Kick-off: 75 VA control transformer, 24 V out

Panel builders need an open-frame isolating transformer that feeds 24 V contactor coils and pilot lamps from the mains. We plan on 50,000 a year.

**Electrical**
- Supply is 120 or 240 V, 50/60 Hz. The fitter chooses with a screwdriver only. Mains may run 10% high.
- Contactors accept 20.4 to 26.4 V. At rated supply the output must stay in that range at full load, for lamps or for coils. It must not fall below 20.4 V while a large contactor pulls in (8 A for a moment, power factor 0.5).
- Mains to 24 V: 3,750 V test, and at least 6 mm over surfaces.
- Full load day and night in 40 °C cabinet air, with no winding above 105 °C.

**Fitting**
- Room on the panel is 95 mm wide and 100 mm deep, and the unit may stand 85 mm off the panel. Mass is 2 kg at most.
- Existing panels have M5 or No. 10 screws 72.4 mm apart, or M5 studs 57.6 mm apart. Either way the rows are 56 to 67 mm apart. The metalwork must be earthed through these fixings.
- Screw connections take 0.75 to 2.5 mm² wire or M3.5 forks. Builders want two unwired tie points beside the 24 V output.
- Fitters tighten to 1 N·m, lean on the driver with 150 N, and tug wires with 50 N, outward or upward.

The cabinet provides the fuses, and its door is the guard. A failed unit is replaced whole.

**Cost and shop**
Works cost should be under 15 dollars. We are a small-transformer maker. Our winders turn a coil on a mandrel and cannot thread wire through a closed ring. Bench hands are our scarcest resource, so handwork per unit has to be short.

**Design reasoning**

**Pull-in decides the coil**

75 VA at 24 V is 3.13 A. The hard case is pull-in: 8 A, lagging, with at least 20.4 V left. Resistance and leakage reactance both count, so I settle how the windings lie before anything else.

A ring core would be light and quiet, but our winders can't wind one. I take a stack of E and I sheets with the coil on its centre leg.

The cheapest coil has primary and secondary side by side on one former. In a window of the size I need, each chamber is 19.2 mm high and filled about 9.6 mm deep. Its reactance, seen from the secondary, is 2π × 50 × 4π×10⁻⁷ × 95² × 0.18 m × 14.2/9.6 = 0.95 Ω. With 0.77 Ω of hot resistance, pull-in leaves 26.5 − 8 × (0.77 × 0.5 + 0.95 × 0.87) = 17 V. That fails. With one winding round the other, the last ratio becomes about 7.8/38.4 and the reactance 0.13 Ω. The same sum gives 22.5 V, or about 22 V once the phase shift is counted.

Concentric windings on a single tube would need film margins at both ends of every layer to reach 6 mm of creepage, and that is bench time. I use two nested bobbins instead. The second tube and its play take 1.5 mm of the window and need another mould, which 50,000 a year can carry. In return each coil is wound flange to flange, and a moulded wall stands between mains and 24 V.

**The core inside 95 mm**

The 96 mm lamination is too wide. A smaller one saves little panel space, because the 72.4 mm screw pattern already needs a foot about 82 mm wide. I take the scrapless 85.8 mm size, with a 28.6 mm tongue and 14.3 × 42.9 mm windows. Two facing Es drop exactly the strips that become the Is, which serves the cost aim directly.

The stack is 33.5 mm of 0.5 mm M400-50A sheet, about 910 mm² of iron in the tongue. With 430 turns for 120 V, each turn carries 0.279 V, so the flux density is 0.279 / (4.44 × 50 × 910×10⁻⁶) = 1.38 T. Mains 10% high makes that 1.52 T, which this steel still carries. Working at 1.0 T would be quieter, but the stack would grow to 46 mm. That takes the unit to about 2.2 kg and just past 100 mm deep.

**Filling 14.3 mm of window**

The supply choice needs two 120 V primaries, in series or in parallel. Each is 430 turns of 0.375 mm wire, 0.434 mm over enamel. Five layers of 86 make 2.17 mm, and I allow 2.4 mm for bow. The secondary is 95 turns of 1.12 mm wire. Only 31 turns fit in a layer, so it takes four layers, 4.87 mm deep, in a 5.4 mm allowance. Outward from the tongue, the play, tubes, windings and films add up to 13.65 mm, which leaves 0.65 mm to the outer leg.

95 turns give 26.5 V idle. The hot resistance is 0.455 Ω in the secondary plus 26.1 × (95/860)² = 0.32 Ω from the primaries. Full load therefore gives 26.5 − 3.13 × 0.77 = 24.1 V. Copper loss is 0.37² × 26.1 + 3.13² × 0.455 = 8 W. With about 4 W in the iron, I have 12 W to shed through varnish, core and panel.

Both bobbins are PA6-GF30 V0, injection moulded, with 1.3 mm tubes and 0.5° of draft. Slides form the winding spaces and the hollow terminal blocks. The outer tube bows away at front and rear, which leaves ducts about 4 mm wide for varnish and for the bulge over the primaries' finishes.

**Eight screws, and links that reach only next door**

A terminal strip on top of the core would stand about 88 mm off the panel, over the 85 mm limit. The terminals go in front and behind instead, beside the upper yoke: 24 V in front on the outer bobbin, mains behind on the inner one. Each row has four terminals at 15.4 mm pitch. In front, the inner two are the tie points.

The rear order is H1, H3, H2, H4. Joining H3 to H2 puts the primaries in series for 240 V. Joining H1 to H3 and H2 to H4 puts them in parallel for 120 V. Every link then spans one pitch, so one stamped 0.4 mm brass fork link does both jobs. For 240 V the two links lie stacked.

The terminal is 1 mm brass, stamped and tinned. A separate nut would mean 400,000 more pieces a year, so I draw a collar from the plate and tap it. Tightening to 1 N·m clamps with about 1 / (0.2 × 0.0035) = 1,430 N. Over 2.1 mm of thread that is 62 MPa on the thread's cylinder, where the bare plate would see about 130. A leg through the deck is clinched underneath like a staple.

The windings' own ends run in PTFE sleeves to the terminals' tails, where they are wrapped and soldered. That avoids separate leads and their extra joints. Screws are bought, M3.5 × 8 with captive clamp washers.

**A foot for two panel patterns**

The base is 2 mm DC01, 86 × 80 mm, stamped, with eight slots 5.3 × 12.2 mm. The outer four suit screws and the inner four suit studs. The slots leave 2.1 mm between neighbours, so thicker sheet would leave a web narrower than its thickness. The core is welded on along its two outer sides only, so the welds form no shorted turn round the flux. Bevelled corners make room for the beads.

**Order of assembly**

1. Drop four terminals into each block and clinch their legs.
2. Wind each bobbin, sleeving the wire ends and laying them in open slots as they come. Wrap and solder them while the coils are loose and easy to reach.
3. Weld the E stack to the bare base.
4. Lower the secondary coil over the tongue and the primary coil into it. Lay on the I stack, clamp and weld.
5. Test, plug the terminals, dip the whole unit in varnish, drain and bake.
6. Fit links, screws and label, test again, and pack with four toothed washers for the panel screws.

**Against the brief**

- **Room:** met. 86 mm wide, 87.4 mm deep over links and wire wraps, 73.6 mm high with the label, against 95, 100 and 85 mm.
- **Mass:** met, about 1.75 kg against 2 kg.
- **Full-load voltage:** met by calculation, from 24.1 V hot on lamps to about 25.2 V cold on coils, inside 20.4 to 26.4 V.
- **Pull-in:** about 22 V against 20.4 V. The reactance is an estimate, so to be tested.
- **Supply choice and tie points:** met. Two links move under loosened screws, and two terminals are spare. At 60 Hz the flux density only falls, to 1.38 × 50/60 = 1.15 T.
- **Mains 10% high:** 1.52 T by calculation; heating to be tested.
- **Isolation:** I estimate 7 mm over surfaces at the shortest. That and the 3,750 V are to be tested.
- **Temperature:** I estimate a 55 K rise, so 95 °C in 40 °C air; to be tested.
- **Panel patterns:** the slots fit both, with rows from 61.6 − 7.2 = 54.4 to 61.6 + 7.2 = 68.8 mm apart. Tightening the nuts on studs isn't shown.
- **Earthing:** relies on toothed washers that bite through the varnish; to be tested. A panel's own screws may lack them, and a fault could then leave the core live. Four toothed M5 washers are therefore to be packed with every unit, to go under the screw heads or nuts; they aren't in the parts list yet.
- **Wires:** met for M3.5 forks, as the screws are M3.5. A plain head reaches only (6.7 − 3.5) / 2 = 1.6 mm past the thread, and a solid 2.5 mm² wire is 1.8 mm thick, so a mains wire could slip out. The screws therefore carry captive clamp washers 8 mm across, which reach (8 − 3.5) / 2 = 2.25 mm. With a plain head, an 8 mm screw would lift at least 4.8 mm with its whole thread still held. The washer is 1 mm thick and leaves 4.8 − 1 = 3.8 mm, about twice the wire. The grip on bare wire is to be tested.
- **Terminal loads:** 62 MPa on the thread is about where soft C260 yields in shear, so a harder temper that still draws into a collar must be specified. The deck and clinched leg are to be tested under the push, torque and tugs.
- **Cost:** not costed, so 15 dollars isn't shown; material, bought parts and bench time must be priced before release. Scrapless sheet, the tapped collar, one link for both voltages and unbroken wire ends serve it.
- **Volume and handwork:** the stamped and moulded pieces suit 50,000 a year. Six hand-soldered ends remain, and their bench time is to be tested.

Some weak spots stay open. Idle output is 26.5 V, 0.1 V over the contactors' limit, so a single small coil runs at the very top of its range, and above it, at up to 29.2 V, when mains run high. The buyer must say whether the coils stand that; 94 turns would cure only the idle figure at rated supply, at 26.2 V. The inner slots lie under the blocks and can't be reached from above. Cutting the blocks back wouldn't open a way, as the coil's flanges lie above the nuts too. A spanner must turn them from the side, in the 14 mm between base and coil, and that is to be tested. At the outer ones a 6 mm blade passes the front pads with only 0.2 mm to spare, which the bobbin's play can use up, so the pads must shrink from 66 mm to the blocks' 65 mm or less. There is no earth screw, and the terminals are open, so the unit depends on its cabinet.

design.py (build123d, millimetres) builds the pieces and their assembly, and ends with product, the parts list, where each made piece names the folder of its shop programs.

FILE: design.py
"""Open-frame control transformer, 75 VA, 120/240 V to 24 V, 50/60 Hz."""
from collections import namedtuple
from math import pi, radians, tan

from build123d import *


# Base: its slots take M5 or No. 10 panel screws, whose toothed washers bite through the varnish and earth the core
BASE_W, BASE_D, BASE_T, BASE_R = 86, 80, 2, 1
WAIST_RUN = 5
SLOT_W, SLOT_L, SLOT_XS, SLOT_Y = 5.3, 12.2, (28.8, 36.2), 30.8
VENT_W, VENT_FRONT, VENT_R = 41, 35, 2
VENT_D = 13

# Core: scrapless EI core 85.8
TONGUE, STACK, SHEET = 28.6, 33.5, 0.5
LEG = TONGUE / 2
CORE_W, WINDOW_H, E_H = 6 * LEG, 3 * LEG, 4 * LEG
CORE_HOLE, HOLE_PITCH = 5.5, CORE_W - LEG
RELIEF_W, RELIEF_H = 1.2, 4  # the weld beads lie in these corners and are not drawn
JOINT_Z = BASE_T + E_H

LABEL_W, LABEL_D, LABEL_T, LABEL_R = 75, 25.4, 0.1, 0.8

# Bobbins: the primaries' one nests in the secondary's, whose tube and floor part mains from 24 V; heights count from that floor's underside
BOBBIN_Z, BOBBIN_H = BASE_T + LEG, WINDOW_H - 0.3
DRAFT = 0.5
SLOPE = tan(radians(DRAFT))
WALL, ROOT_R, TUBE_CROWN, PLAY = 1.3, 0.65, 0.3, 0.2
BORE_W, BORE_D, BORE_R, BORE_LEAD = TONGUE + 2 * PLAY, STACK + 2 * PLAY, 0.4, 0.4  # EI bobbin bore, 0.3 to 1 over tongue and stack
FLANGE_W, FLANGE_D, FLANGE_R, FLANGE_T = 56.6, 80, 13, 1.4
PRIMARY_TOP, SECONDARY_TOP = BOBBIN_H - FLANGE_T, BOBBIN_H - 2 * FLANGE_T
WELL_Z, FOOT_Z = FLANGE_T - PLAY, FLANGE_T
DRAIN_L, DRAIN_W, DRAIN_Y = 12, 2.4, 27.2

# Coil: 1.38 T at 50 Hz; 26.5 V idle, 24.1 V at full load and 95 C
# Its fuses are the cabinet's: T 4 A in X1, and in H1 T 1 A at 120 V or T 0.5 A at 240 V
VA, HZ, PRIMARY_VOLTS, PRIMARY_AMPS, SECONDARY_VOLTS = 75, 50, 120, 0.37, 24
PRIMARY_TURNS, PRIMARY_WIRE, PRIMARY_BUILD = 430, 0.375, 2.4  # 5 layers of 86, 0.434 over grade 2 enamel, and a tenth for bow
SECONDARY_TURNS, SECONDARY_WIRE, SECONDARY_BUILD = 95, 1.12, 5.4  # 4 layers, 1.217 over grade 2 enamel, likewise
TAPE_T = 0.15  # three turns of film
END_BOW = 1.3  # the layers build up more at the coil's ends, where turns cross and each primary's finish comes back up
OUTER_PRIMARY_AT = PRIMARY_BUILD + TAPE_T
BARRIER_AT = OUTER_PRIMARY_AT + PRIMARY_BUILD

# Winding tubes: half width, half depth at shoulder and crown, corner radius, and the flanges' inner faces
Tube = namedtuple("Tube", "side shoulder crown radius low high")
INNER_TUBE = Tube(BORE_W / 2 + WALL, BORE_D / 2 + WALL, BORE_D / 2 + WALL + TUBE_CROWN, BORE_R + WALL, 2 * FLANGE_T, PRIMARY_TOP)
# The outer one's ends leave ducts for the varnish, and room for the bulge over the primaries' sleeved finishes
OUTER_TUBE = Tube(INNER_TUBE.side + BARRIER_AT + TAPE_T + PLAY + WALL, 27.5, 31, 10, FLANGE_T, SECONDARY_TOP)

# Terminal blocks: the front one is the outer bobbin's; the rear one and the pads are the inner one's
BLOCK_W, BLOCK_BACK, BLOCK_R = 65, 17.5, 2.5
FRONT_EDGE, FRONT_DECK, REAR_EDGE, REAR_DECK, DECK_T = 45, 51.2, 40, 52.2, 3
SEAM_Y, BACK_WALL, SLOT_WALL = 30, 1.4, 1.8
PAD_W, PAD_Z, PAD_FRONT, PAD_BACK, PAD_ROLL, PAD_CORNER = 66, 53, 34.3, 25, 8, 9
REAR_PAD_Z, REAR_PAD_EDGE = 54.5, 28.5
SIDE_ROOM_W, SIDE_ROOM_H = 8, 4.8
LIP_Z, KEY_W, KEY_Z = FRONT_DECK + PLAY, 8.6, 49.2
GROOVE_W, FRONT_GROOVE, REAR_GROOVE = 6.2, (50.2, 1.5), (50.5, 3)  # each groove's floor and corner radius
HOLLOW_X, RIB_W, FLOOR_T, SILL_Z = 30, 3.6, 2.1, 41
WEB_X, WEB_INSET, WEB_T = 17.5, 6, 1.5
LUG_W, LUG_L, LUG_H = 1.2, 2, 2
NOTCH_W, NOTCH_MOUTH, NOTCH_ROOT, NOTCH_D = 5.4, 5.6, 4.1, 3.3
PITCH, SCREW_INSET, SEAT_DEPTH = 15.4, 5.8, 0.5
POLE_XS = [(k - 1.5) * PITCH for k in range(4)]

# Terminal: the origin is on the screw's axis, under the plate
STRIP_T, BEND_R, BEND_Y = 1, 0.8, 3.5
PLATE_W, PLATE_FRONT = 6.4, 3
ROOT_W, TAIL_W, NECK_W, TIP_W = 3, 3.9, 2.3, 2.8
TAIL_STEPS = [(ROOT_W, 0), (TAIL_W, 0.4), (TAIL_W, 1.8), (NECK_W, 2.2), (NECK_W, 4.8), (TIP_W, 5.2), (TIP_W, 6.2)]  # width, depth under the bend
TAIL_Y = BEND_Y + BEND_R + STRIP_T / 2
THREAD_D, THREAD_PITCH, COLLAR_H = 3.5, 0.6, 1.1
LEG_L, FOOT_L = DECK_T - SEAT_DEPTH - 2 * BEND_R, 1.4

# Link: two forks, and a bridge that hangs behind the block
LINK_T, LINK_R, LINK_SLOT, LINK_REACH, LINK_DROP, LINK_BRIDGE = 0.4, 0.5, 3.7, 6.2, 3.2, 3

# Terminal screw: M3.5 x 8, its head within the limits of ISO 7045
HEAD_D, HEAD_H, HEAD_RIM, HEAD_FLAT, SCREW_L = 6.7, 2.5, 1.3, 3.6, 8
WASHER_D, WASHER_T = 8, 1  # captive clamp washer, drawn as one with the screw; it reaches right across a 2.5 mm2 wire
DRIVE_W, DRIVE_DEPTH, CROSS_D, CROSS_DEPTH = 1, 0.9, 3.9, 1.8
SCREW_ANGLES = (150, 45, 60, 120)

# Leads: the windings' own ends in PTFE sleeves, anchored under the coils' tapes. H1, H3 and X1 are the starts, all wound the same way round
# Each has its sleeve's colour, its free length, and its way in plan from where it leaves the winding, clear of the screws and the terminals' legs
Lead = namedtuple("Lead", "net winding terminal end colour length way")
PRIMARY_LEADS = [
    Lead("H1", "Inner primary-1", 5, "Primary end-1", "black", 25, [(-12, 19.9), (-15.5, 28), (-15.5, 34.4)]),
    Lead("H3", "Outer primary-1", 6, "Primary end-2", "brown", 20, [(-3.5, 22.3), (-3, 28), (-3, 36.8)]),
    Lead("H2", "Inner primary-1", 7, "Primary end-3", "white", 21, [(3.5, 21.1), (3, 28), (3, 36.8)]),
    Lead("H4", "Outer primary-1", 8, "Primary end-4", "orange", 21, [(12, 23.9), (15.5, 28), (15.5, 34.4)])]
SECONDARY_LEADS = [
    Lead("X2", "Secondary-1", 1, "Secondary end-1", "black", 14, [(-11, -36.1)]),
    Lead("X1", "Secondary-1", 4, "Secondary end-2", "black", 23, [(3.4, -32.9), (13, -34.5), (15.5, -39.9)])]
LEAD_SLOT, LEAD_Z = 2.4, 45
FRONT_SLOTS = [(-25.2, LEAD_SLOT), (-11.2, LEAD_SLOT), (4.2, 4.4)]  # in the flange: x, width
REAR_SLOTS = [(-lead.way[0][0], LEAD_SLOT) for lead in PRIMARY_LEADS]

# The leads' tinned ends, wrapped round the tails' necks: half turns, and the bare reach up to the sleeve
Wrap = namedtuple("Wrap", "wire amps halves reach")
PRIMARY_WRAP = Wrap(PRIMARY_WIRE, PRIMARY_AMPS, 6, 1.5)
SECONDARY_WRAP = Wrap(SECONDARY_WIRE, VA / SECONDARY_VOLTS, 3, 3)
WRAP_DEPTH, WRAP_FLAT, WRAP_ANGLE, SOLDER_GAP = 4.5, 1.8, 40, 0.1
WRAP_PITCH = 1.25  # in wire diameters


def mirrored(half):
    """A whole outline from its right half."""
    return half + [(-x, y) for x, y in reversed(half)]


def base_outline():
    waist, flare = CORE_W / 2 - RELIEF_W, STACK / 2 + WAIST_RUN
    rear = [(waist, STACK / 2), (BASE_W / 2, flare), (BASE_W / 2, BASE_D / 2)]
    return mirrored([(x, -y) for x, y in reversed(rear)] + rear)


def make_base():
    with BuildPart() as base:
        with BuildSketch() as plan:
            Polygon(*base_outline(), align=None)
            fillet(plan.vertices(), BASE_R)
            for x in SLOT_XS:
                with GridLocations(2 * x, 2 * SLOT_Y, 2, 2):
                    SlotOverall(SLOT_L, SLOT_W, rotation=90, mode=Mode.SUBTRACT)
            with GridLocations(0, 2 * VENT_FRONT - VENT_D, 1, 2):
                RectangleRounded(VENT_W, VENT_D, VENT_R, mode=Mode.SUBTRACT)
        extrude(amount=BASE_T)
    return base.part


def make_e_stack():
    x = CORE_W / 2
    with BuildPart() as stack:
        with BuildSketch(Plane.XZ):
            Polygon(*mirrored([(x - RELIEF_W, 0), (x, RELIEF_H), (x, E_H - RELIEF_H), (x - RELIEF_W, E_H)]), align=None)
            with Locations((0, LEG + WINDOW_H / 2)), GridLocations(TONGUE + LEG, 0, 2, 1):
                Rectangle(LEG, WINDOW_H, mode=Mode.SUBTRACT)
            with Locations((0, LEG / 2)), GridLocations(HOLE_PITCH, 0, 2, 1):
                Circle(CORE_HOLE / 2, mode=Mode.SUBTRACT)
        extrude(amount=STACK / 2, both=True)
    return stack.part


def make_i_stack():
    x = CORE_W / 2
    with BuildPart() as stack:
        with BuildSketch(Plane.XZ):
            Polygon(*mirrored([(x - RELIEF_W, 0), (x, RELIEF_H), (x, LEG)]), align=None)
            with Locations((0, LEG / 2)), GridLocations(HOLE_PITCH, 0, 2, 1):
                Circle(CORE_HOLE / 2, mode=Mode.SUBTRACT)
        extrude(amount=STACK / 2, both=True)
    return stack.part


def make_label():
    with BuildPart() as label:
        with BuildSketch():
            RectangleRounded(LABEL_W, LABEL_D, LABEL_R)
        extrude(amount=LABEL_T)
    return label.part


def tube_outline(tube, build=0):
    """The plan of a winding tube, or of its coil once that has grown by this much in the core's window."""
    side, shoulder, crown = tube.side + build, tube.shoulder + build, tube.crown + END_BOW * build
    x = side - SLOPE * shoulder
    with BuildSketch() as plan:
        with BuildLine():
            Line((side, 0), (x, shoulder))
            ThreePointArc((x, shoulder), (0, crown), (-x, shoulder))
            Line((-x, shoulder), (-side, 0))
            mirror(about=Plane.XZ)
        make_face()
        fillet(plan.vertices().filter_by(lambda v: abs(v.Y) > WALL), tube.radius + build)
    return plan.sketch


def drafted_space(low, high):
    """The room between two flanges, which opens from the middle toward front and rear."""
    fall = SLOPE * FLANGE_D
    with BuildPart() as space:
        with BuildSketch(Plane.YZ):
            Polygon((0, low), (FLANGE_D, low - fall), (FLANGE_D, high + fall), (0, high), align=None)
            mirror(about=Plane.YZ)
        extrude(amount=BLOCK_W, both=True)
    return space.part


def winding_room(tube):
    """The room round a tube, which meets its flanges in a radius."""
    space, plan = drafted_space(tube.low, tube.high), tube_outline(tube)
    with BuildPart() as room:
        add(space)
        extrude(plan, amount=BOBBIN_H, mode=Mode.SUBTRACT)
        split(bisect_by=Plane.XZ)
        roots = room.edges().filter_by_position(Axis.Y, -FLANGE_D / 2, -WALL).filter_by_position(Axis.X, -tube.side, tube.side)
        fillet(roots.filter_by(Axis.Z, reverse=True), ROOT_R)
        mirror(about=Plane.XZ)
    return room.part


def grooved_block(back, edge, low, top, groove, width=BLOCK_W):
    """A solid block on an upper flange, facing -y."""
    floor, radius = groove
    with BuildPart() as block:
        with BuildSketch(Plane.XY.offset(low)) as plan:
            with Locations((0, -back)):
                Rectangle(width, edge - back, align=(Align.CENTER, Align.MAX))
            fillet(plan.vertices().group_by(Axis.Y)[0], BLOCK_R)
        extrude(amount=top - low, taper=DRAFT)
        with BuildSketch(Plane.XZ), Locations((0, floor + GROOVE_W)):
            RectangleRounded(GROOVE_W, 2 * GROOVE_W, radius)
        extrude(amount=edge, mode=Mode.SUBTRACT)
    return block.part


def hollows(inner, outer, back, edge, floor, roof, webbed=False):
    """A left and a right room in a block, open toward -y and rounded in their corners."""
    with BuildPart() as rooms:
        with BuildSketch(Plane.XZ.offset(edge)), Locations((0, (floor + roof) / 2)), GridLocations(inner + outer, 0, 2, 1):
            Rectangle(outer - inner, roof - floor)
        extrude(amount=back - edge, taper=DRAFT)
        if webbed:
            # Two webs carry the screwdriver's push from the deck down to the coil; their noses are round for the leads that pass them
            with BuildSketch() as webs:
                with Locations((0, WEB_INSET - edge)), GridLocations(2 * WEB_X, 0, 2, 1):
                    Polygon(*mirrored([(WEB_T / 2, 0), (WEB_T / 2 + SLOPE * edge, edge)]), align=None)
                fillet(webs.vertices().group_by(Axis.Y)[0], ROOT_R)
            extrude(amount=roof, mode=Mode.SUBTRACT)
        fillet(rooms.edges().filter_by_position(Axis.Y, PLAY - edge, 0), ROOT_R)
    return rooms.part


def terminal_block(back, edge, low, deck, groove, slots, notched):
    """A hollow block with four seats in its deck and lead slots in its floor."""
    body = grooved_block(back, edge, low, deck, groove)
    rooms = hollows(RIB_W / 2, HOLLOW_X, back + SLOT_WALL, edge, low + FLOOR_T, deck - DECK_T, webbed=True)
    top, mouths = Plane.XY.offset(deck), [(x, -edge) for x in POLE_XS]
    inward = (Align.CENTER, Align.MIN)
    with BuildPart() as block:
        add(body)
        add(rooms, mode=Mode.SUBTRACT)
        # Seats
        with BuildSketch(top), Locations(mouths):
            Rectangle(PLATE_W + PLAY, SCREW_INSET + BEND_Y, align=inward)
        extrude(amount=-SEAT_DEPTH, mode=Mode.SUBTRACT)
        with BuildSketch(top):
            # Notches for the tails and their wires
            with Locations(mouths):
                Rectangle(NOTCH_W, SCREW_INSET - BEND_Y, align=inward)
            with Locations([(x, -edge) for x in notched]):
                Polygon((-NOTCH_W / 2, 0), (-NOTCH_W / 2, NOTCH_D), (-NOTCH_ROOT, NOTCH_D), (-NOTCH_MOUTH, 0), align=None)
            # Closed holes for each terminal's collar and leg take the wire's pull and the screwdriver's torque
            with Locations([(x, SCREW_INSET - edge) for x in POLE_XS]):
                Circle((THREAD_D + STRIP_T + PLAY) / 2)
                with Locations((0, BEND_Y)):
                    Rectangle(PLATE_W + PLAY, BEND_R + STRIP_T + PLAY, align=inward)
        extrude(amount=LEAD_Z - deck, mode=Mode.SUBTRACT)
        # Lead slots, in to the tube
        with BuildSketch(Plane.XY.offset(low)):
            for x, width in slots:
                with Locations((x, -edge)):
                    Trapezoid(width, edge - back - SLOT_WALL, 90 - DRAFT, align=inward)
        extrude(amount=LEAD_Z - low, mode=Mode.SUBTRACT)
    return block.part


def roll_off(inset):
    """What lies above the front pads' rounded back, or above its inside."""
    with BuildPart() as waste:
        with BuildSketch(Plane.YZ), Locations((-PAD_BACK, PAD_Z - PAD_ROLL)):
            Rectangle(PAD_ROLL, PAD_ROLL, align=Align.MIN)
            Circle(PAD_ROLL - inset, mode=Mode.SUBTRACT)
        extrude(amount=BLOCK_W, both=True)
    return waste.part


def pad_rooms():
    floor, back, over = PRIMARY_TOP + FLOOR_T, BLOCK_BACK + BACK_WALL, roll_off(BACK_WALL)
    cells = [hollows(inner / 2, HOLLOW_X, back, PAD_FRONT, floor, roof) for inner, roof in ((RIB_W, FRONT_DECK - DECK_T), (KEY_W, LIP_Z))]
    with BuildPart() as rooms:
        add(cells)
        add(over, mode=Mode.SUBTRACT)
        with BuildSketch(), Locations((0, PLAY - back)):
            RectangleRounded(PAD_W - 2 * BACK_WALL, PAD_FRONT, PAD_CORNER, align=(Align.CENTER, Align.MAX))
        extrude(amount=PAD_Z, mode=Mode.INTERSECT)
    return rooms.part


def pads():
    """The inner bobbin's front: two pads whose top and outer corners roll off toward the core."""
    body, over, rooms = grooved_block(BLOCK_BACK, PAD_FRONT, PRIMARY_TOP, PAD_Z, FRONT_GROOVE, PAD_W), roll_off(0), pad_rooms()
    with BuildPart() as block:
        add(body)
        corners = block.faces().sort_by(Axis.Y)[-1].edges().sort_by(Axis.X)
        fillet([corners[0], corners[-1]], PAD_CORNER)
        add([over, rooms], mode=Mode.SUBTRACT)
        # Their lips lap over the front block, and the groove's floor keys into it
        with BuildSketch(Plane.XZ.offset(PAD_FRONT)):
            Polygon(*mirrored([(BLOCK_W, 0), (BLOCK_W, LIP_Z), (KEY_W / 2, LIP_Z), (KEY_W / 2, KEY_Z)]), align=None)
        extrude(amount=SEAM_Y - PLAY - PAD_FRONT, taper=DRAFT, mode=Mode.SUBTRACT)
    return block.part


def side_rooms():  # they core the rear pads out from both sides
    with BuildPart() as rooms:
        with BuildSketch(Plane.YZ.offset(BLOCK_W / 2)) as mouth:
            with Locations((BLOCK_BACK + BACK_WALL, REAR_PAD_Z - BACK_WALL)):
                Rectangle(SIDE_ROOM_W, SIDE_ROOM_H, align=(Align.MIN, Align.MAX))
            fillet(mouth.vertices().group_by(Axis.Y)[-1], ROOT_R)
        extrude(amount=BACK_WALL + (GROOVE_W - BLOCK_W) / 2, taper=DRAFT)
        mirror(about=Plane.YZ)
    return rooms.part


def rear_block():
    """Before it is turned to the rear; two pads screen its terminals from the core, and a lug stands on each side of the groove."""
    body = terminal_block(BLOCK_BACK, REAR_EDGE, PRIMARY_TOP, REAR_DECK, REAR_GROOVE, REAR_SLOTS, POLE_XS[:2] + POLE_XS[3:])
    screen = grooved_block(BLOCK_BACK, REAR_PAD_EDGE, PRIMARY_TOP, REAR_PAD_Z, REAR_GROOVE)
    with BuildPart() as block:
        add(screen)
        split(bisect_by=Plane.XY.offset(REAR_DECK))
        add(body)
        with BuildSketch(Plane.XY.offset(REAR_DECK)), Locations((0, PLAY + LUG_L / 2 - REAR_EDGE)), GridLocations(GROOVE_W + LUG_W, 0, 2, 1):
            Rectangle(LUG_W, LUG_L)
        extrude(amount=LUG_H, taper=DRAFT)
    return block.part


def make_bobbin():
    front, rear, cored = pads(), rear_block(), side_rooms()
    foot, room = tube_outline(INNER_TUBE, BARRIER_AT + TAPE_T), winding_room(INNER_TUBE)
    with BuildPart() as bobbin:
        with BuildSketch(Plane.XY.offset(FOOT_Z)):
            add(foot)
        extrude(amount=PRIMARY_TOP - FOOT_Z)
        with BuildSketch(Plane.XY.offset(PRIMARY_TOP)):
            Rectangle(FLANGE_W, 2 * (BLOCK_BACK + WALL))
        extrude(amount=FLANGE_T)
        add(front)
        add(rear, rotation=(0, 0, 180))
        add([room, cored], mode=Mode.SUBTRACT)
        # Bore for the core's tongue, with a lead-in
        with BuildSketch(Plane.XY.offset(BOBBIN_H / 2)):
            RectangleRounded(BORE_W, BORE_D, BORE_R)
        extrude(amount=BOBBIN_H / 2, both=True, taper=-DRAFT, mode=Mode.SUBTRACT)
        chamfer(bobbin.faces().sort_by(Axis.Z)[0].inner_wires()[0].edges(), BORE_LEAD)
    return bobbin.part


def make_outer_bobbin():
    block = terminal_block(SEAM_Y, FRONT_EDGE, SECONDARY_TOP, FRONT_DECK, FRONT_GROOVE, FRONT_SLOTS, POLE_XS)
    well, room, under_inner = tube_outline(OUTER_TUBE, -WALL), winding_room(OUTER_TUBE), drafted_space(0, PRIMARY_TOP)
    with BuildPart() as bobbin:
        with BuildSketch():
            RectangleRounded(FLANGE_W, FLANGE_D, FLANGE_R)
        extrude(amount=BOBBIN_H)
        add(under_inner, mode=Mode.INTERSECT)
        # In front the block's floor is the upper flange
        with BuildSketch(Plane.XY.offset(SECONDARY_TOP)), Locations((0, -SEAM_Y - PLAY)):
            Rectangle(BLOCK_W, FRONT_EDGE, align=(Align.CENTER, Align.MAX))
        extrude(amount=BOBBIN_H, mode=Mode.SUBTRACT)
        add(block)
        add(room, mode=Mode.SUBTRACT)
        # Recess for the pads' key
        with BuildSketch(Plane.XY.offset(KEY_Z - PLAY)):
            Rectangle(KEY_W + 2 * PLAY, 2 * (PAD_FRONT + PLAY))
        extrude(amount=DECK_T, mode=Mode.SUBTRACT)
        # A bevel under the block leads the wire in
        with BuildSketch(Plane.YZ):
            Polygon((-FRONT_EDGE, SECONDARY_TOP), (-FLANGE_D / 2, SECONDARY_TOP), (-FRONT_EDGE, SILL_Z), align=None)
        extrude(amount=BLOCK_W, both=True, mode=Mode.SUBTRACT)
        # Well for the wound inner bobbin
        with BuildSketch(Plane.XY.offset(WELL_Z)):
            add(well)
        extrude(amount=PRIMARY_TOP, taper=-DRAFT, mode=Mode.SUBTRACT)
        fillet(bobbin.faces().filter_by(Plane.XY).sort_by(Axis.Z)[1].edges(), ROOT_R)
        # Its floor has the tongue's bore, with a lead-in, and two drains for the varnish
        with BuildSketch():
            RectangleRounded(BORE_W, BORE_D, BORE_R)
            with GridLocations(0, 2 * DRAIN_Y, 1, 2):
                SlotOverall(DRAIN_L, DRAIN_W)
        extrude(amount=FLANGE_T, mode=Mode.SUBTRACT)
        chamfer(bobbin.faces().sort_by(Axis.Z)[0].inner_wires().sort_by(SortBy.LENGTH)[-1].edges(), BORE_LEAD)
    return bobbin.part


def coil_layer(tube, start, build):
    """A winding or a band of tape, from flange to flange."""
    outside, inside, room = tube_outline(tube, start + build), tube_outline(tube, start), winding_room(tube)
    with BuildPart() as layer:
        with BuildSketch():
            add(outside)
            add(inside, mode=Mode.SUBTRACT)
        extrude(amount=BOBBIN_H)
        add(room, mode=Mode.INTERSECT)
    return layer.part


def make_inner_primary():  # H1 to H2
    return coil_layer(INNER_TUBE, 0, PRIMARY_BUILD)


def make_layer_tape():
    return coil_layer(INNER_TUBE, PRIMARY_BUILD, TAPE_T)


def make_outer_primary():  # H3 to H4
    return coil_layer(INNER_TUBE, OUTER_PRIMARY_AT, PRIMARY_BUILD)


def make_barrier():
    return coil_layer(INNER_TUBE, BARRIER_AT, TAPE_T)


def make_secondary():  # X1 to X2
    return coil_layer(OUTER_TUBE, 0, SECONDARY_BUILD)


def make_outer_wrap():
    return coil_layer(OUTER_TUBE, SECONDARY_BUILD, TAPE_T)


def open_terminal(leg):
    """A plate with a drawn and tapped collar, its solder tail in front and a straight leg behind."""
    with BuildPart() as terminal:
        with BuildSketch():
            Polygon(*mirrored([(ROOT_W / 2, -BEND_Y), (ROOT_W / 2, -PLATE_FRONT), (PLATE_W / 2, -PLATE_FRONT), (PLATE_W / 2, BEND_Y)]), align=None)
        extrude(amount=STRIP_T)
        revolve(terminal.faces().sort_by(Axis.Y)[-1], Axis((0, BEND_Y, -BEND_R), (-1, 0, 0)), 90)
        extrude(terminal.faces().sort_by(Axis.Z)[0], amount=leg)
        revolve(terminal.faces().sort_by(Axis.Y)[0], Axis((0, -BEND_Y, -BEND_R), (1, 0, 0)), 90)
        with BuildSketch(Plane.XZ.offset(BEND_Y + BEND_R)):
            Polygon(*mirrored([(w / 2, -BEND_R - depth) for w, depth in reversed(TAIL_STEPS)]), align=None)
        extrude(amount=STRIP_T)
        with BuildSketch():
            Circle((THREAD_D + STRIP_T) / 2)
        extrude(amount=-COLLAR_H)
        Hole(THREAD_D / 2)
    return terminal.part


def make_terminal():  # its leg is clinched under the deck like a staple
    body = open_terminal(LEG_L)
    with BuildPart() as terminal:
        add(body)
        with BuildSketch(Plane.XY.offset(-BEND_R - LEG_L)), Locations((0, TAIL_Y)):
            Rectangle(PLATE_W, STRIP_T)
        revolve(axis=Axis((0, BEND_Y, -BEND_R - LEG_L), (-1, 0, 0)), revolution_arc=90)
        with BuildSketch(Plane.XY.offset(SEAT_DEPTH - DECK_T)), Locations((0, BEND_Y - FOOT_L / 2)):
            Rectangle(PLATE_W, FOOT_L)
        extrude(amount=-STRIP_T)
    return terminal.part


def make_link():  # both on H3-H2 for 240 V, as here; on H1-H3 and H2-H4 for 120 V
    with BuildPart() as link:
        with BuildSketch(), GridLocations(PITCH, 0, 2, 1):
            with Locations((0, PLATE_W / 2)):
                Rectangle(PLATE_W, PLATE_W / 2 + LINK_REACH, align=(Align.CENTER, Align.MAX))
                SlotCenterToCenter(PLATE_W, LINK_SLOT, rotation=90, mode=Mode.SUBTRACT)
        extrude(amount=LINK_T)
        revolve(link.faces().group_by(Axis.Y)[0], Axis((0, -LINK_REACH, -LINK_R), (1, 0, 0)), 90)
        with BuildSketch(Plane.XZ.offset(LINK_REACH + LINK_R)):
            with Locations((0, -LINK_R)):
                Rectangle(PITCH + PLATE_W, LINK_DROP + LINK_BRIDGE, align=(Align.CENTER, Align.MAX))
                RectangleRounded(PITCH - PLATE_W, 2 * LINK_DROP, LINK_R, mode=Mode.SUBTRACT)
        extrude(amount=LINK_T)
    return link.part


def make_terminal_screw():
    tip = THREAD_PITCH / 2
    with BuildPart() as screw:
        with BuildSketch(Plane.XZ):
            with BuildLine():
                Polyline((HEAD_FLAT / 2, HEAD_H), (0, HEAD_H), (0, -SCREW_L), (THREAD_D / 2 - tip, -SCREW_L),
                         (THREAD_D / 2, tip - SCREW_L), (THREAD_D / 2, -WASHER_T), (WASHER_D / 2, -WASHER_T), (WASHER_D / 2, 0),
                         (HEAD_D / 2, 0), (HEAD_D / 2, HEAD_RIM))
                TangentArc((HEAD_FLAT / 2, HEAD_H), (HEAD_D / 2, HEAD_RIM), tangent=(1, 0))
            make_face()
        revolve()
        with Locations((0, 0, HEAD_H)):
            Box(2 * HEAD_D, DRIVE_W, 2 * DRIVE_DEPTH, mode=Mode.SUBTRACT)
            Cone(DRIVE_W / 3, CROSS_D / 3, CROSS_DEPTH, align=(Align.CENTER, Align.CENTER, Align.MAX), mode=Mode.SUBTRACT)
        with BuildSketch(Plane.XZ, Plane.YZ):
            Polygon(*mirrored([(DRIVE_W, HEAD_H - CROSS_DEPTH), (CROSS_D / 2, HEAD_H)]), align=None)
        extrude(amount=DRIVE_W / 2, both=True, mode=Mode.SUBTRACT)
    return screw.part


def wrap_path(wrap):
    """A wrap's centre line about its tail's neck, and the face where its sleeve ends: it slants in from the left, crosses the front and winds down."""
    x, y, step = WRAP_FLAT / 2, (STRIP_T + wrap.wire) / 2 + SOLDER_GAP, WRAP_PITCH * wrap.wire / 2
    top = wrap.halves * step / 2
    with BuildLine() as path:
        bend = JernArc((-x, -y, top), (-1, 0, 0), y, -WRAP_ANGLE)
        bare = Line(bend @ 1, bend @ 1 + wrap.reach * (bend % 1))
        for k in range(wrap.halves + 1):
            side, z = (-1) ** k, top - k * step
            flat = Line((-side * x, -side * y, z), (side * x, -side * y, z))
            if k < wrap.halves:
                TangentArc(flat @ 1, (side * x, side * y, z - step), tangent=flat % 1)
    return path.wire(), Plane(bare @ 1, z_dir=bare % 1)


def tinned_end(wrap):  # it is the last of the winding's own wire, unbroken, but drawn as a piece with its solder
    path, tip = wrap_path(wrap)
    with BuildPart() as end:
        with BuildSketch(tip):
            Circle(wrap.wire / 2)
        sweep(path=path)
        with BuildSketch():
            SlotCenterToCenter(WRAP_FLAT, STRIP_T + wrap.wire)
            Rectangle(NECK_W, STRIP_T, mode=Mode.SUBTRACT)
        extrude(amount=tip.origin.Z, both=True)
    return end.part


def make_primary_end():
    return tinned_end(PRIMARY_WRAP)


def make_secondary_end():
    return tinned_end(SECONDARY_WRAP)


def harness(name, leads, wrap, top, necks):
    """One coil's leads: each comes up through its slot in the flange, is dressed over the block's floor and rises to its tinned end."""
    ends, runs, wires = {}, [], []
    for net, winding, terminal, end, colour, length, way in leads:
        coil, (x, y), tip = f"{net} coil", way[0], Plane(necks[terminal] * wrap_path(wrap)[1].location)
        ends[coil] = {"on": winding, "by": "lead", "at": [x, y, BOBBIN_Z + top + SLOPE * abs(y)], "out": [0, 0, 1]}
        ends[net] = {"on": f"Terminal-{terminal}", "drawn": end, "by": "solder", "at": list(tip.origin), "out": list(tip.z_dir)}
        points = [[*place, BOBBIN_Z + LEAD_Z] for place in way[:-1]] + [[*way[-1], tip.origin.Z]]
        runs.append({"via": [coil, length, *points, net], "dressed": True})
        wires.append([net, f"{coil}.1", f"{net}.1", f"{pi * wrap.wire ** 2 / 4:.2f} mm2 {colour} PTFE", wrap.amps])
    return {"name": name, "after": leads[-1].end, "ends": ends, "runs": runs, "wires": wires}


if __name__ == "__main__":
    terminal, screw, link = make_terminal(), make_terminal_screw(), make_link()
    primary_end, secondary_end = make_primary_end(), make_secondary_end()
    in_window = Location((0, 0, BOBBIN_Z))
    # X2, two spares and X1 in front; H1, H3, H2 and H4 behind
    rows = ((SCREW_INSET - FRONT_EDGE, FRONT_DECK, 0), (REAR_EDGE - SCREW_INSET, REAR_DECK, 180))
    seats = [Location((x, y, BOBBIN_Z + deck - SEAT_DEPTH), turn) for y, deck, turn in rows for x in POLE_XS]
    # Every lead comes from the block's middle, so its end winds down the tail on one side and up it on the other
    necks = {n: seat * Location((0, -TAIL_Y, -WRAP_DEPTH), (0, 180 if seat.position.X * seat.position.Y > 0 else 0, 0)) for n, seat in enumerate(seats, 1)}
    linked = seats[5:7]
    head_heights = [WASHER_T + STRIP_T + (2 * LINK_T if seat in linked else 0) for seat in seats]
    assembly = Compound(children=[
        Location() * make_base(),  # Base-1
        Location((0, 0, BASE_T)) * make_e_stack(),  # E stack-1
        Location((0, 0, JOINT_Z)) * make_i_stack(),  # I stack-1
        Location((0, 0, JOINT_Z + LEG)) * make_label(),  # Label-1
        in_window * make_bobbin(),  # Bobbin-1
        in_window * make_inner_primary(),  # Inner primary-1
        in_window * make_layer_tape(),  # Layer tape-1
        in_window * make_outer_primary(),  # Outer primary-1
        in_window * make_barrier(),  # Barrier-1
        in_window * make_outer_bobbin(),  # Outer bobbin-1
        in_window * make_secondary(),  # Secondary-1
        in_window * make_outer_wrap(),  # Outer wrap-1
        *[seat * terminal for seat in seats],  # Terminal
        *[necks[lead.terminal] * primary_end for lead in PRIMARY_LEADS],  # Primary end
        *[necks[lead.terminal] * secondary_end for lead in SECONDARY_LEADS],  # Secondary end
        *[linked[0] * Location((-PITCH / 2, -k * LINK_T, STRIP_T + k * LINK_T)) * link for k in range(2)],  # Link
        *[seat * Location((0, 0, z), angle) * screw for seat, z, angle in zip(seats, head_heights, 2 * SCREW_ANGLES)],  # Terminal screw
    ])

    poles = dict(enumerate(("X2", "spare left", "spare right", "X1", "H1", "H3", "H2", "H4"), 1))
    under_head = {n: f"Terminal-{n}" for n in poles} | {6: "Link-2", 7: "Link-2"}
    unscrewed = 360 * SCREW_L / THREAD_PITCH
    # Each coil's terminals, and its bobbin and layers in the order of winding
    coils = {"primary coil": ((5, 6, 7, 8), ["Bobbin-1", "Inner primary-1", "Layer tape-1", "Outer primary-1", "Barrier-1"]),
             "secondary coil": ((1, 2, 3, 4), ["Outer bobbin-1", "Secondary-1", "Outer wrap-1"])}
    leads = {"primary coil": PRIMARY_LEADS, "secondary coil": SECONDARY_LEADS}
    iron = {"material": "electrical steel M400-50A", "finish": "dark grey steel"}
    nylon = {"material": "PA6-GF30 V0", "finish": "black plastic"}
    copper = {"material": "copper winding", "finish": "copper"}
    tape = {"material": "insulation winding", "finish": "#e3c02e plastic"}  # adhesive polyester film, its layers drawn as one
    product = {
        "name": "Control transformer 75 VA",
        "yearly": 50000,
        "pieces": {
            "Base": {"folder": "base", "material": "steel DC01", "finish": "black paint"},  # the dip's baked varnish
            "E stack": {"folder": "e_stack", **iron},
            "I stack": {"folder": "i_stack", **iron},
            "Label": {"folder": "label", "material": "polyester film", "finish": "white plastic"},
            "Bobbin": {"folder": "bobbin", **nylon},
            "Outer bobbin": {"folder": "outer_bobbin", **nylon},
            "Inner primary": {"folder": "inner_primary", **copper},
            "Outer primary": {"folder": "outer_primary", **copper},
            "Secondary": {"folder": "secondary", **copper},
            "Primary end": {"folder": "primary_end", **copper, "finish": "tin"},
            "Secondary end": {"folder": "secondary_end", **copper, "finish": "tin"},
            "Layer tape": {"folder": "layer_tape", **tape},
            "Barrier": {"folder": "barrier", **tape},
            "Outer wrap": {"folder": "outer_wrap", **tape, "finish": "#e87600 plastic"},
            "Terminal": {"folder": "terminal", "material": "brass C260", "finish": "tin", "set": True},
            "Link": {"folder": "link", "material": "brass C260", "finish": "tin"},
            "Terminal screw": {"bought": "pan head screw M3.5x8 with captive clamp washer, cross and slot drive", "material": "steel", "finish": "zinc steel",
                               "threads": [{"male": True, "d": THREAD_D, "pitch": THREAD_PITCH, "from": [0, 0, -WASHER_T], "to": [0, 0, -SCREW_L]}]},
        },
        "bodies": {"frame": ["Base-1"], **{f"screw {pole}": [f"Terminal screw-{n}"] for n, pole in poles.items()}},
        "joins": [
            ["E stack-1", "Base-1", "weld"], ["I stack-1", "E stack-1", "weld"],  # TIG in a jig, across the sheets on the two outer sides only
            # Varnish: the welded unit is dipped whole, base and all, with plugs in its terminals, and baked
            ["Bobbin-1", "Outer bobbin-1", "glue"], ["Outer bobbin-1", "E stack-1", "glue"],
            *[[layer, under, "glue"] for _, layers in coils.values() for under, layer in zip(layers, layers[1:])],
            *[[f"Terminal-{n}", layers[0], "stake"] for terminals, layers in coils.values() for n in terminals],  # clinched legs
            *[[lead.end, f"Terminal-{lead.terminal}", "solder"] for lead in PRIMARY_LEADS + SECONDARY_LEADS],  # lead-free, by iron, 2 s at 370 C
            ["Label-1", "I stack-1", "glue"],
        ],
        "joints": [{"name": pole, "type": "screw", "on": "frame", "moves": f"screw {pole}", "at": list(seats[n - 1].position),
                    "axis": [0, 0, 1], "pitch": THREAD_PITCH, "range": [0, unscrewed], "comes_out": True} for n, pole in poles.items()],
        "stops": [{"joint": pole, "at": 0, "between": [f"Terminal screw-{n}", under_head[n]]} for n, pole in poles.items()],
        # Each coil is wired before it goes on the core. Supply and load wires are the cabinet's: M3.5 forks under the screws of H1, H4, X1 and X2
        "harnesses": [harness("Primary leads", PRIMARY_LEADS, PRIMARY_WRAP, PRIMARY_TOP, necks),
                      harness("Secondary leads", SECONDARY_LEADS, SECONDARY_WRAP, SECONDARY_TOP, necks)],
        "order": [
            *[{"group": coil, "steps": [{"put": layers[:1]},
                                        {"put": [f"Terminal-{n}" for n in terminals], "from": [0, 0, 1], "travel": 12},
                                        *[{"put": [layer], "in_place": "wound"} for layer in layers[1:]],
                                        {"put": [lead.end for lead in leads[coil]], "in_place": "wound"}]}
              for coil, (terminals, layers) in coils.items()],
            {"put": ["Base-1"]},
            {"put": ["E stack-1"], "from": [0, 0, 1], "travel": 20},
            {"put": ["@secondary coil"], "from": [0, 0, 1], "travel": 60},
            {"put": ["@primary coil"], "from": [0, 0, 1], "travel": 60},
            {"put": ["I stack-1"], "from": [0, 0, 1], "travel": 30},
            *[{"put": [f"Link-{n}"], "from": [0, 1, 0], "travel": 12} for n in (1, 2)],
            {"put": [f"Terminal screw-{n}" for n in poles], "from": [0, 0, 1], "travel": 15},
            {"put": ["Label-1"], "from": [0, 0, 1], "travel": 10},
        ],
        "show": [{"move": {pole: angle for pole in pair}, "seconds": 1.5} for pair in (("H1", "H4"), ("X1", "X2")) for angle in (unscrewed / 2, 0)],
        "stands": False, "mounted": ["Base-1"],  # screwed to the cabinet's earthed panel
        "spec": {"size": [BASE_W, FRONT_EDGE + REAR_EDGE, JOINT_Z + LEG], "grams": 1750,
                 "mates": [["E stack-1", "EI core 85.8"], ["Bobbin-1", "EI bobbin 85.8"], ["Base-1", "panel foot"]],
                 "swap": {"pull": [0, 0, 1], "grip": "I stack-1", "live": False, "tools": True},
                 "volts": 2 * PRIMARY_VOLTS, "amps": PRIMARY_AMPS, "watts": VA, "hz": HZ,  # in series, as linked here; 120 V and 0.74 A in parallel
                 "ka": 0.05,  # with X1 and X2 shorted
                 "watts_lost": 12, "cooling": "AN", "ip": 0,  # hot; the terminals are open, and the cabinet is their guard
                 "loads": [{"joint": "X1", "newton_metres": 1},  # tightening
                           *[{"on": f"Terminal screw-{n}", "newtons": 150, "way": [0, 0, -1]} for n in (1, 5)],  # a hand leaning on the screwdriver
                           {"on": "Terminal screw-8", "newtons": 50, "way": [0, 0, 1]},  # a wire tugged upward
                           {"on": "Terminal screw-1", "newtons": 50, "way": [0, -1, 0]}]},  # pull on a 2.5 mm2 wire
    }
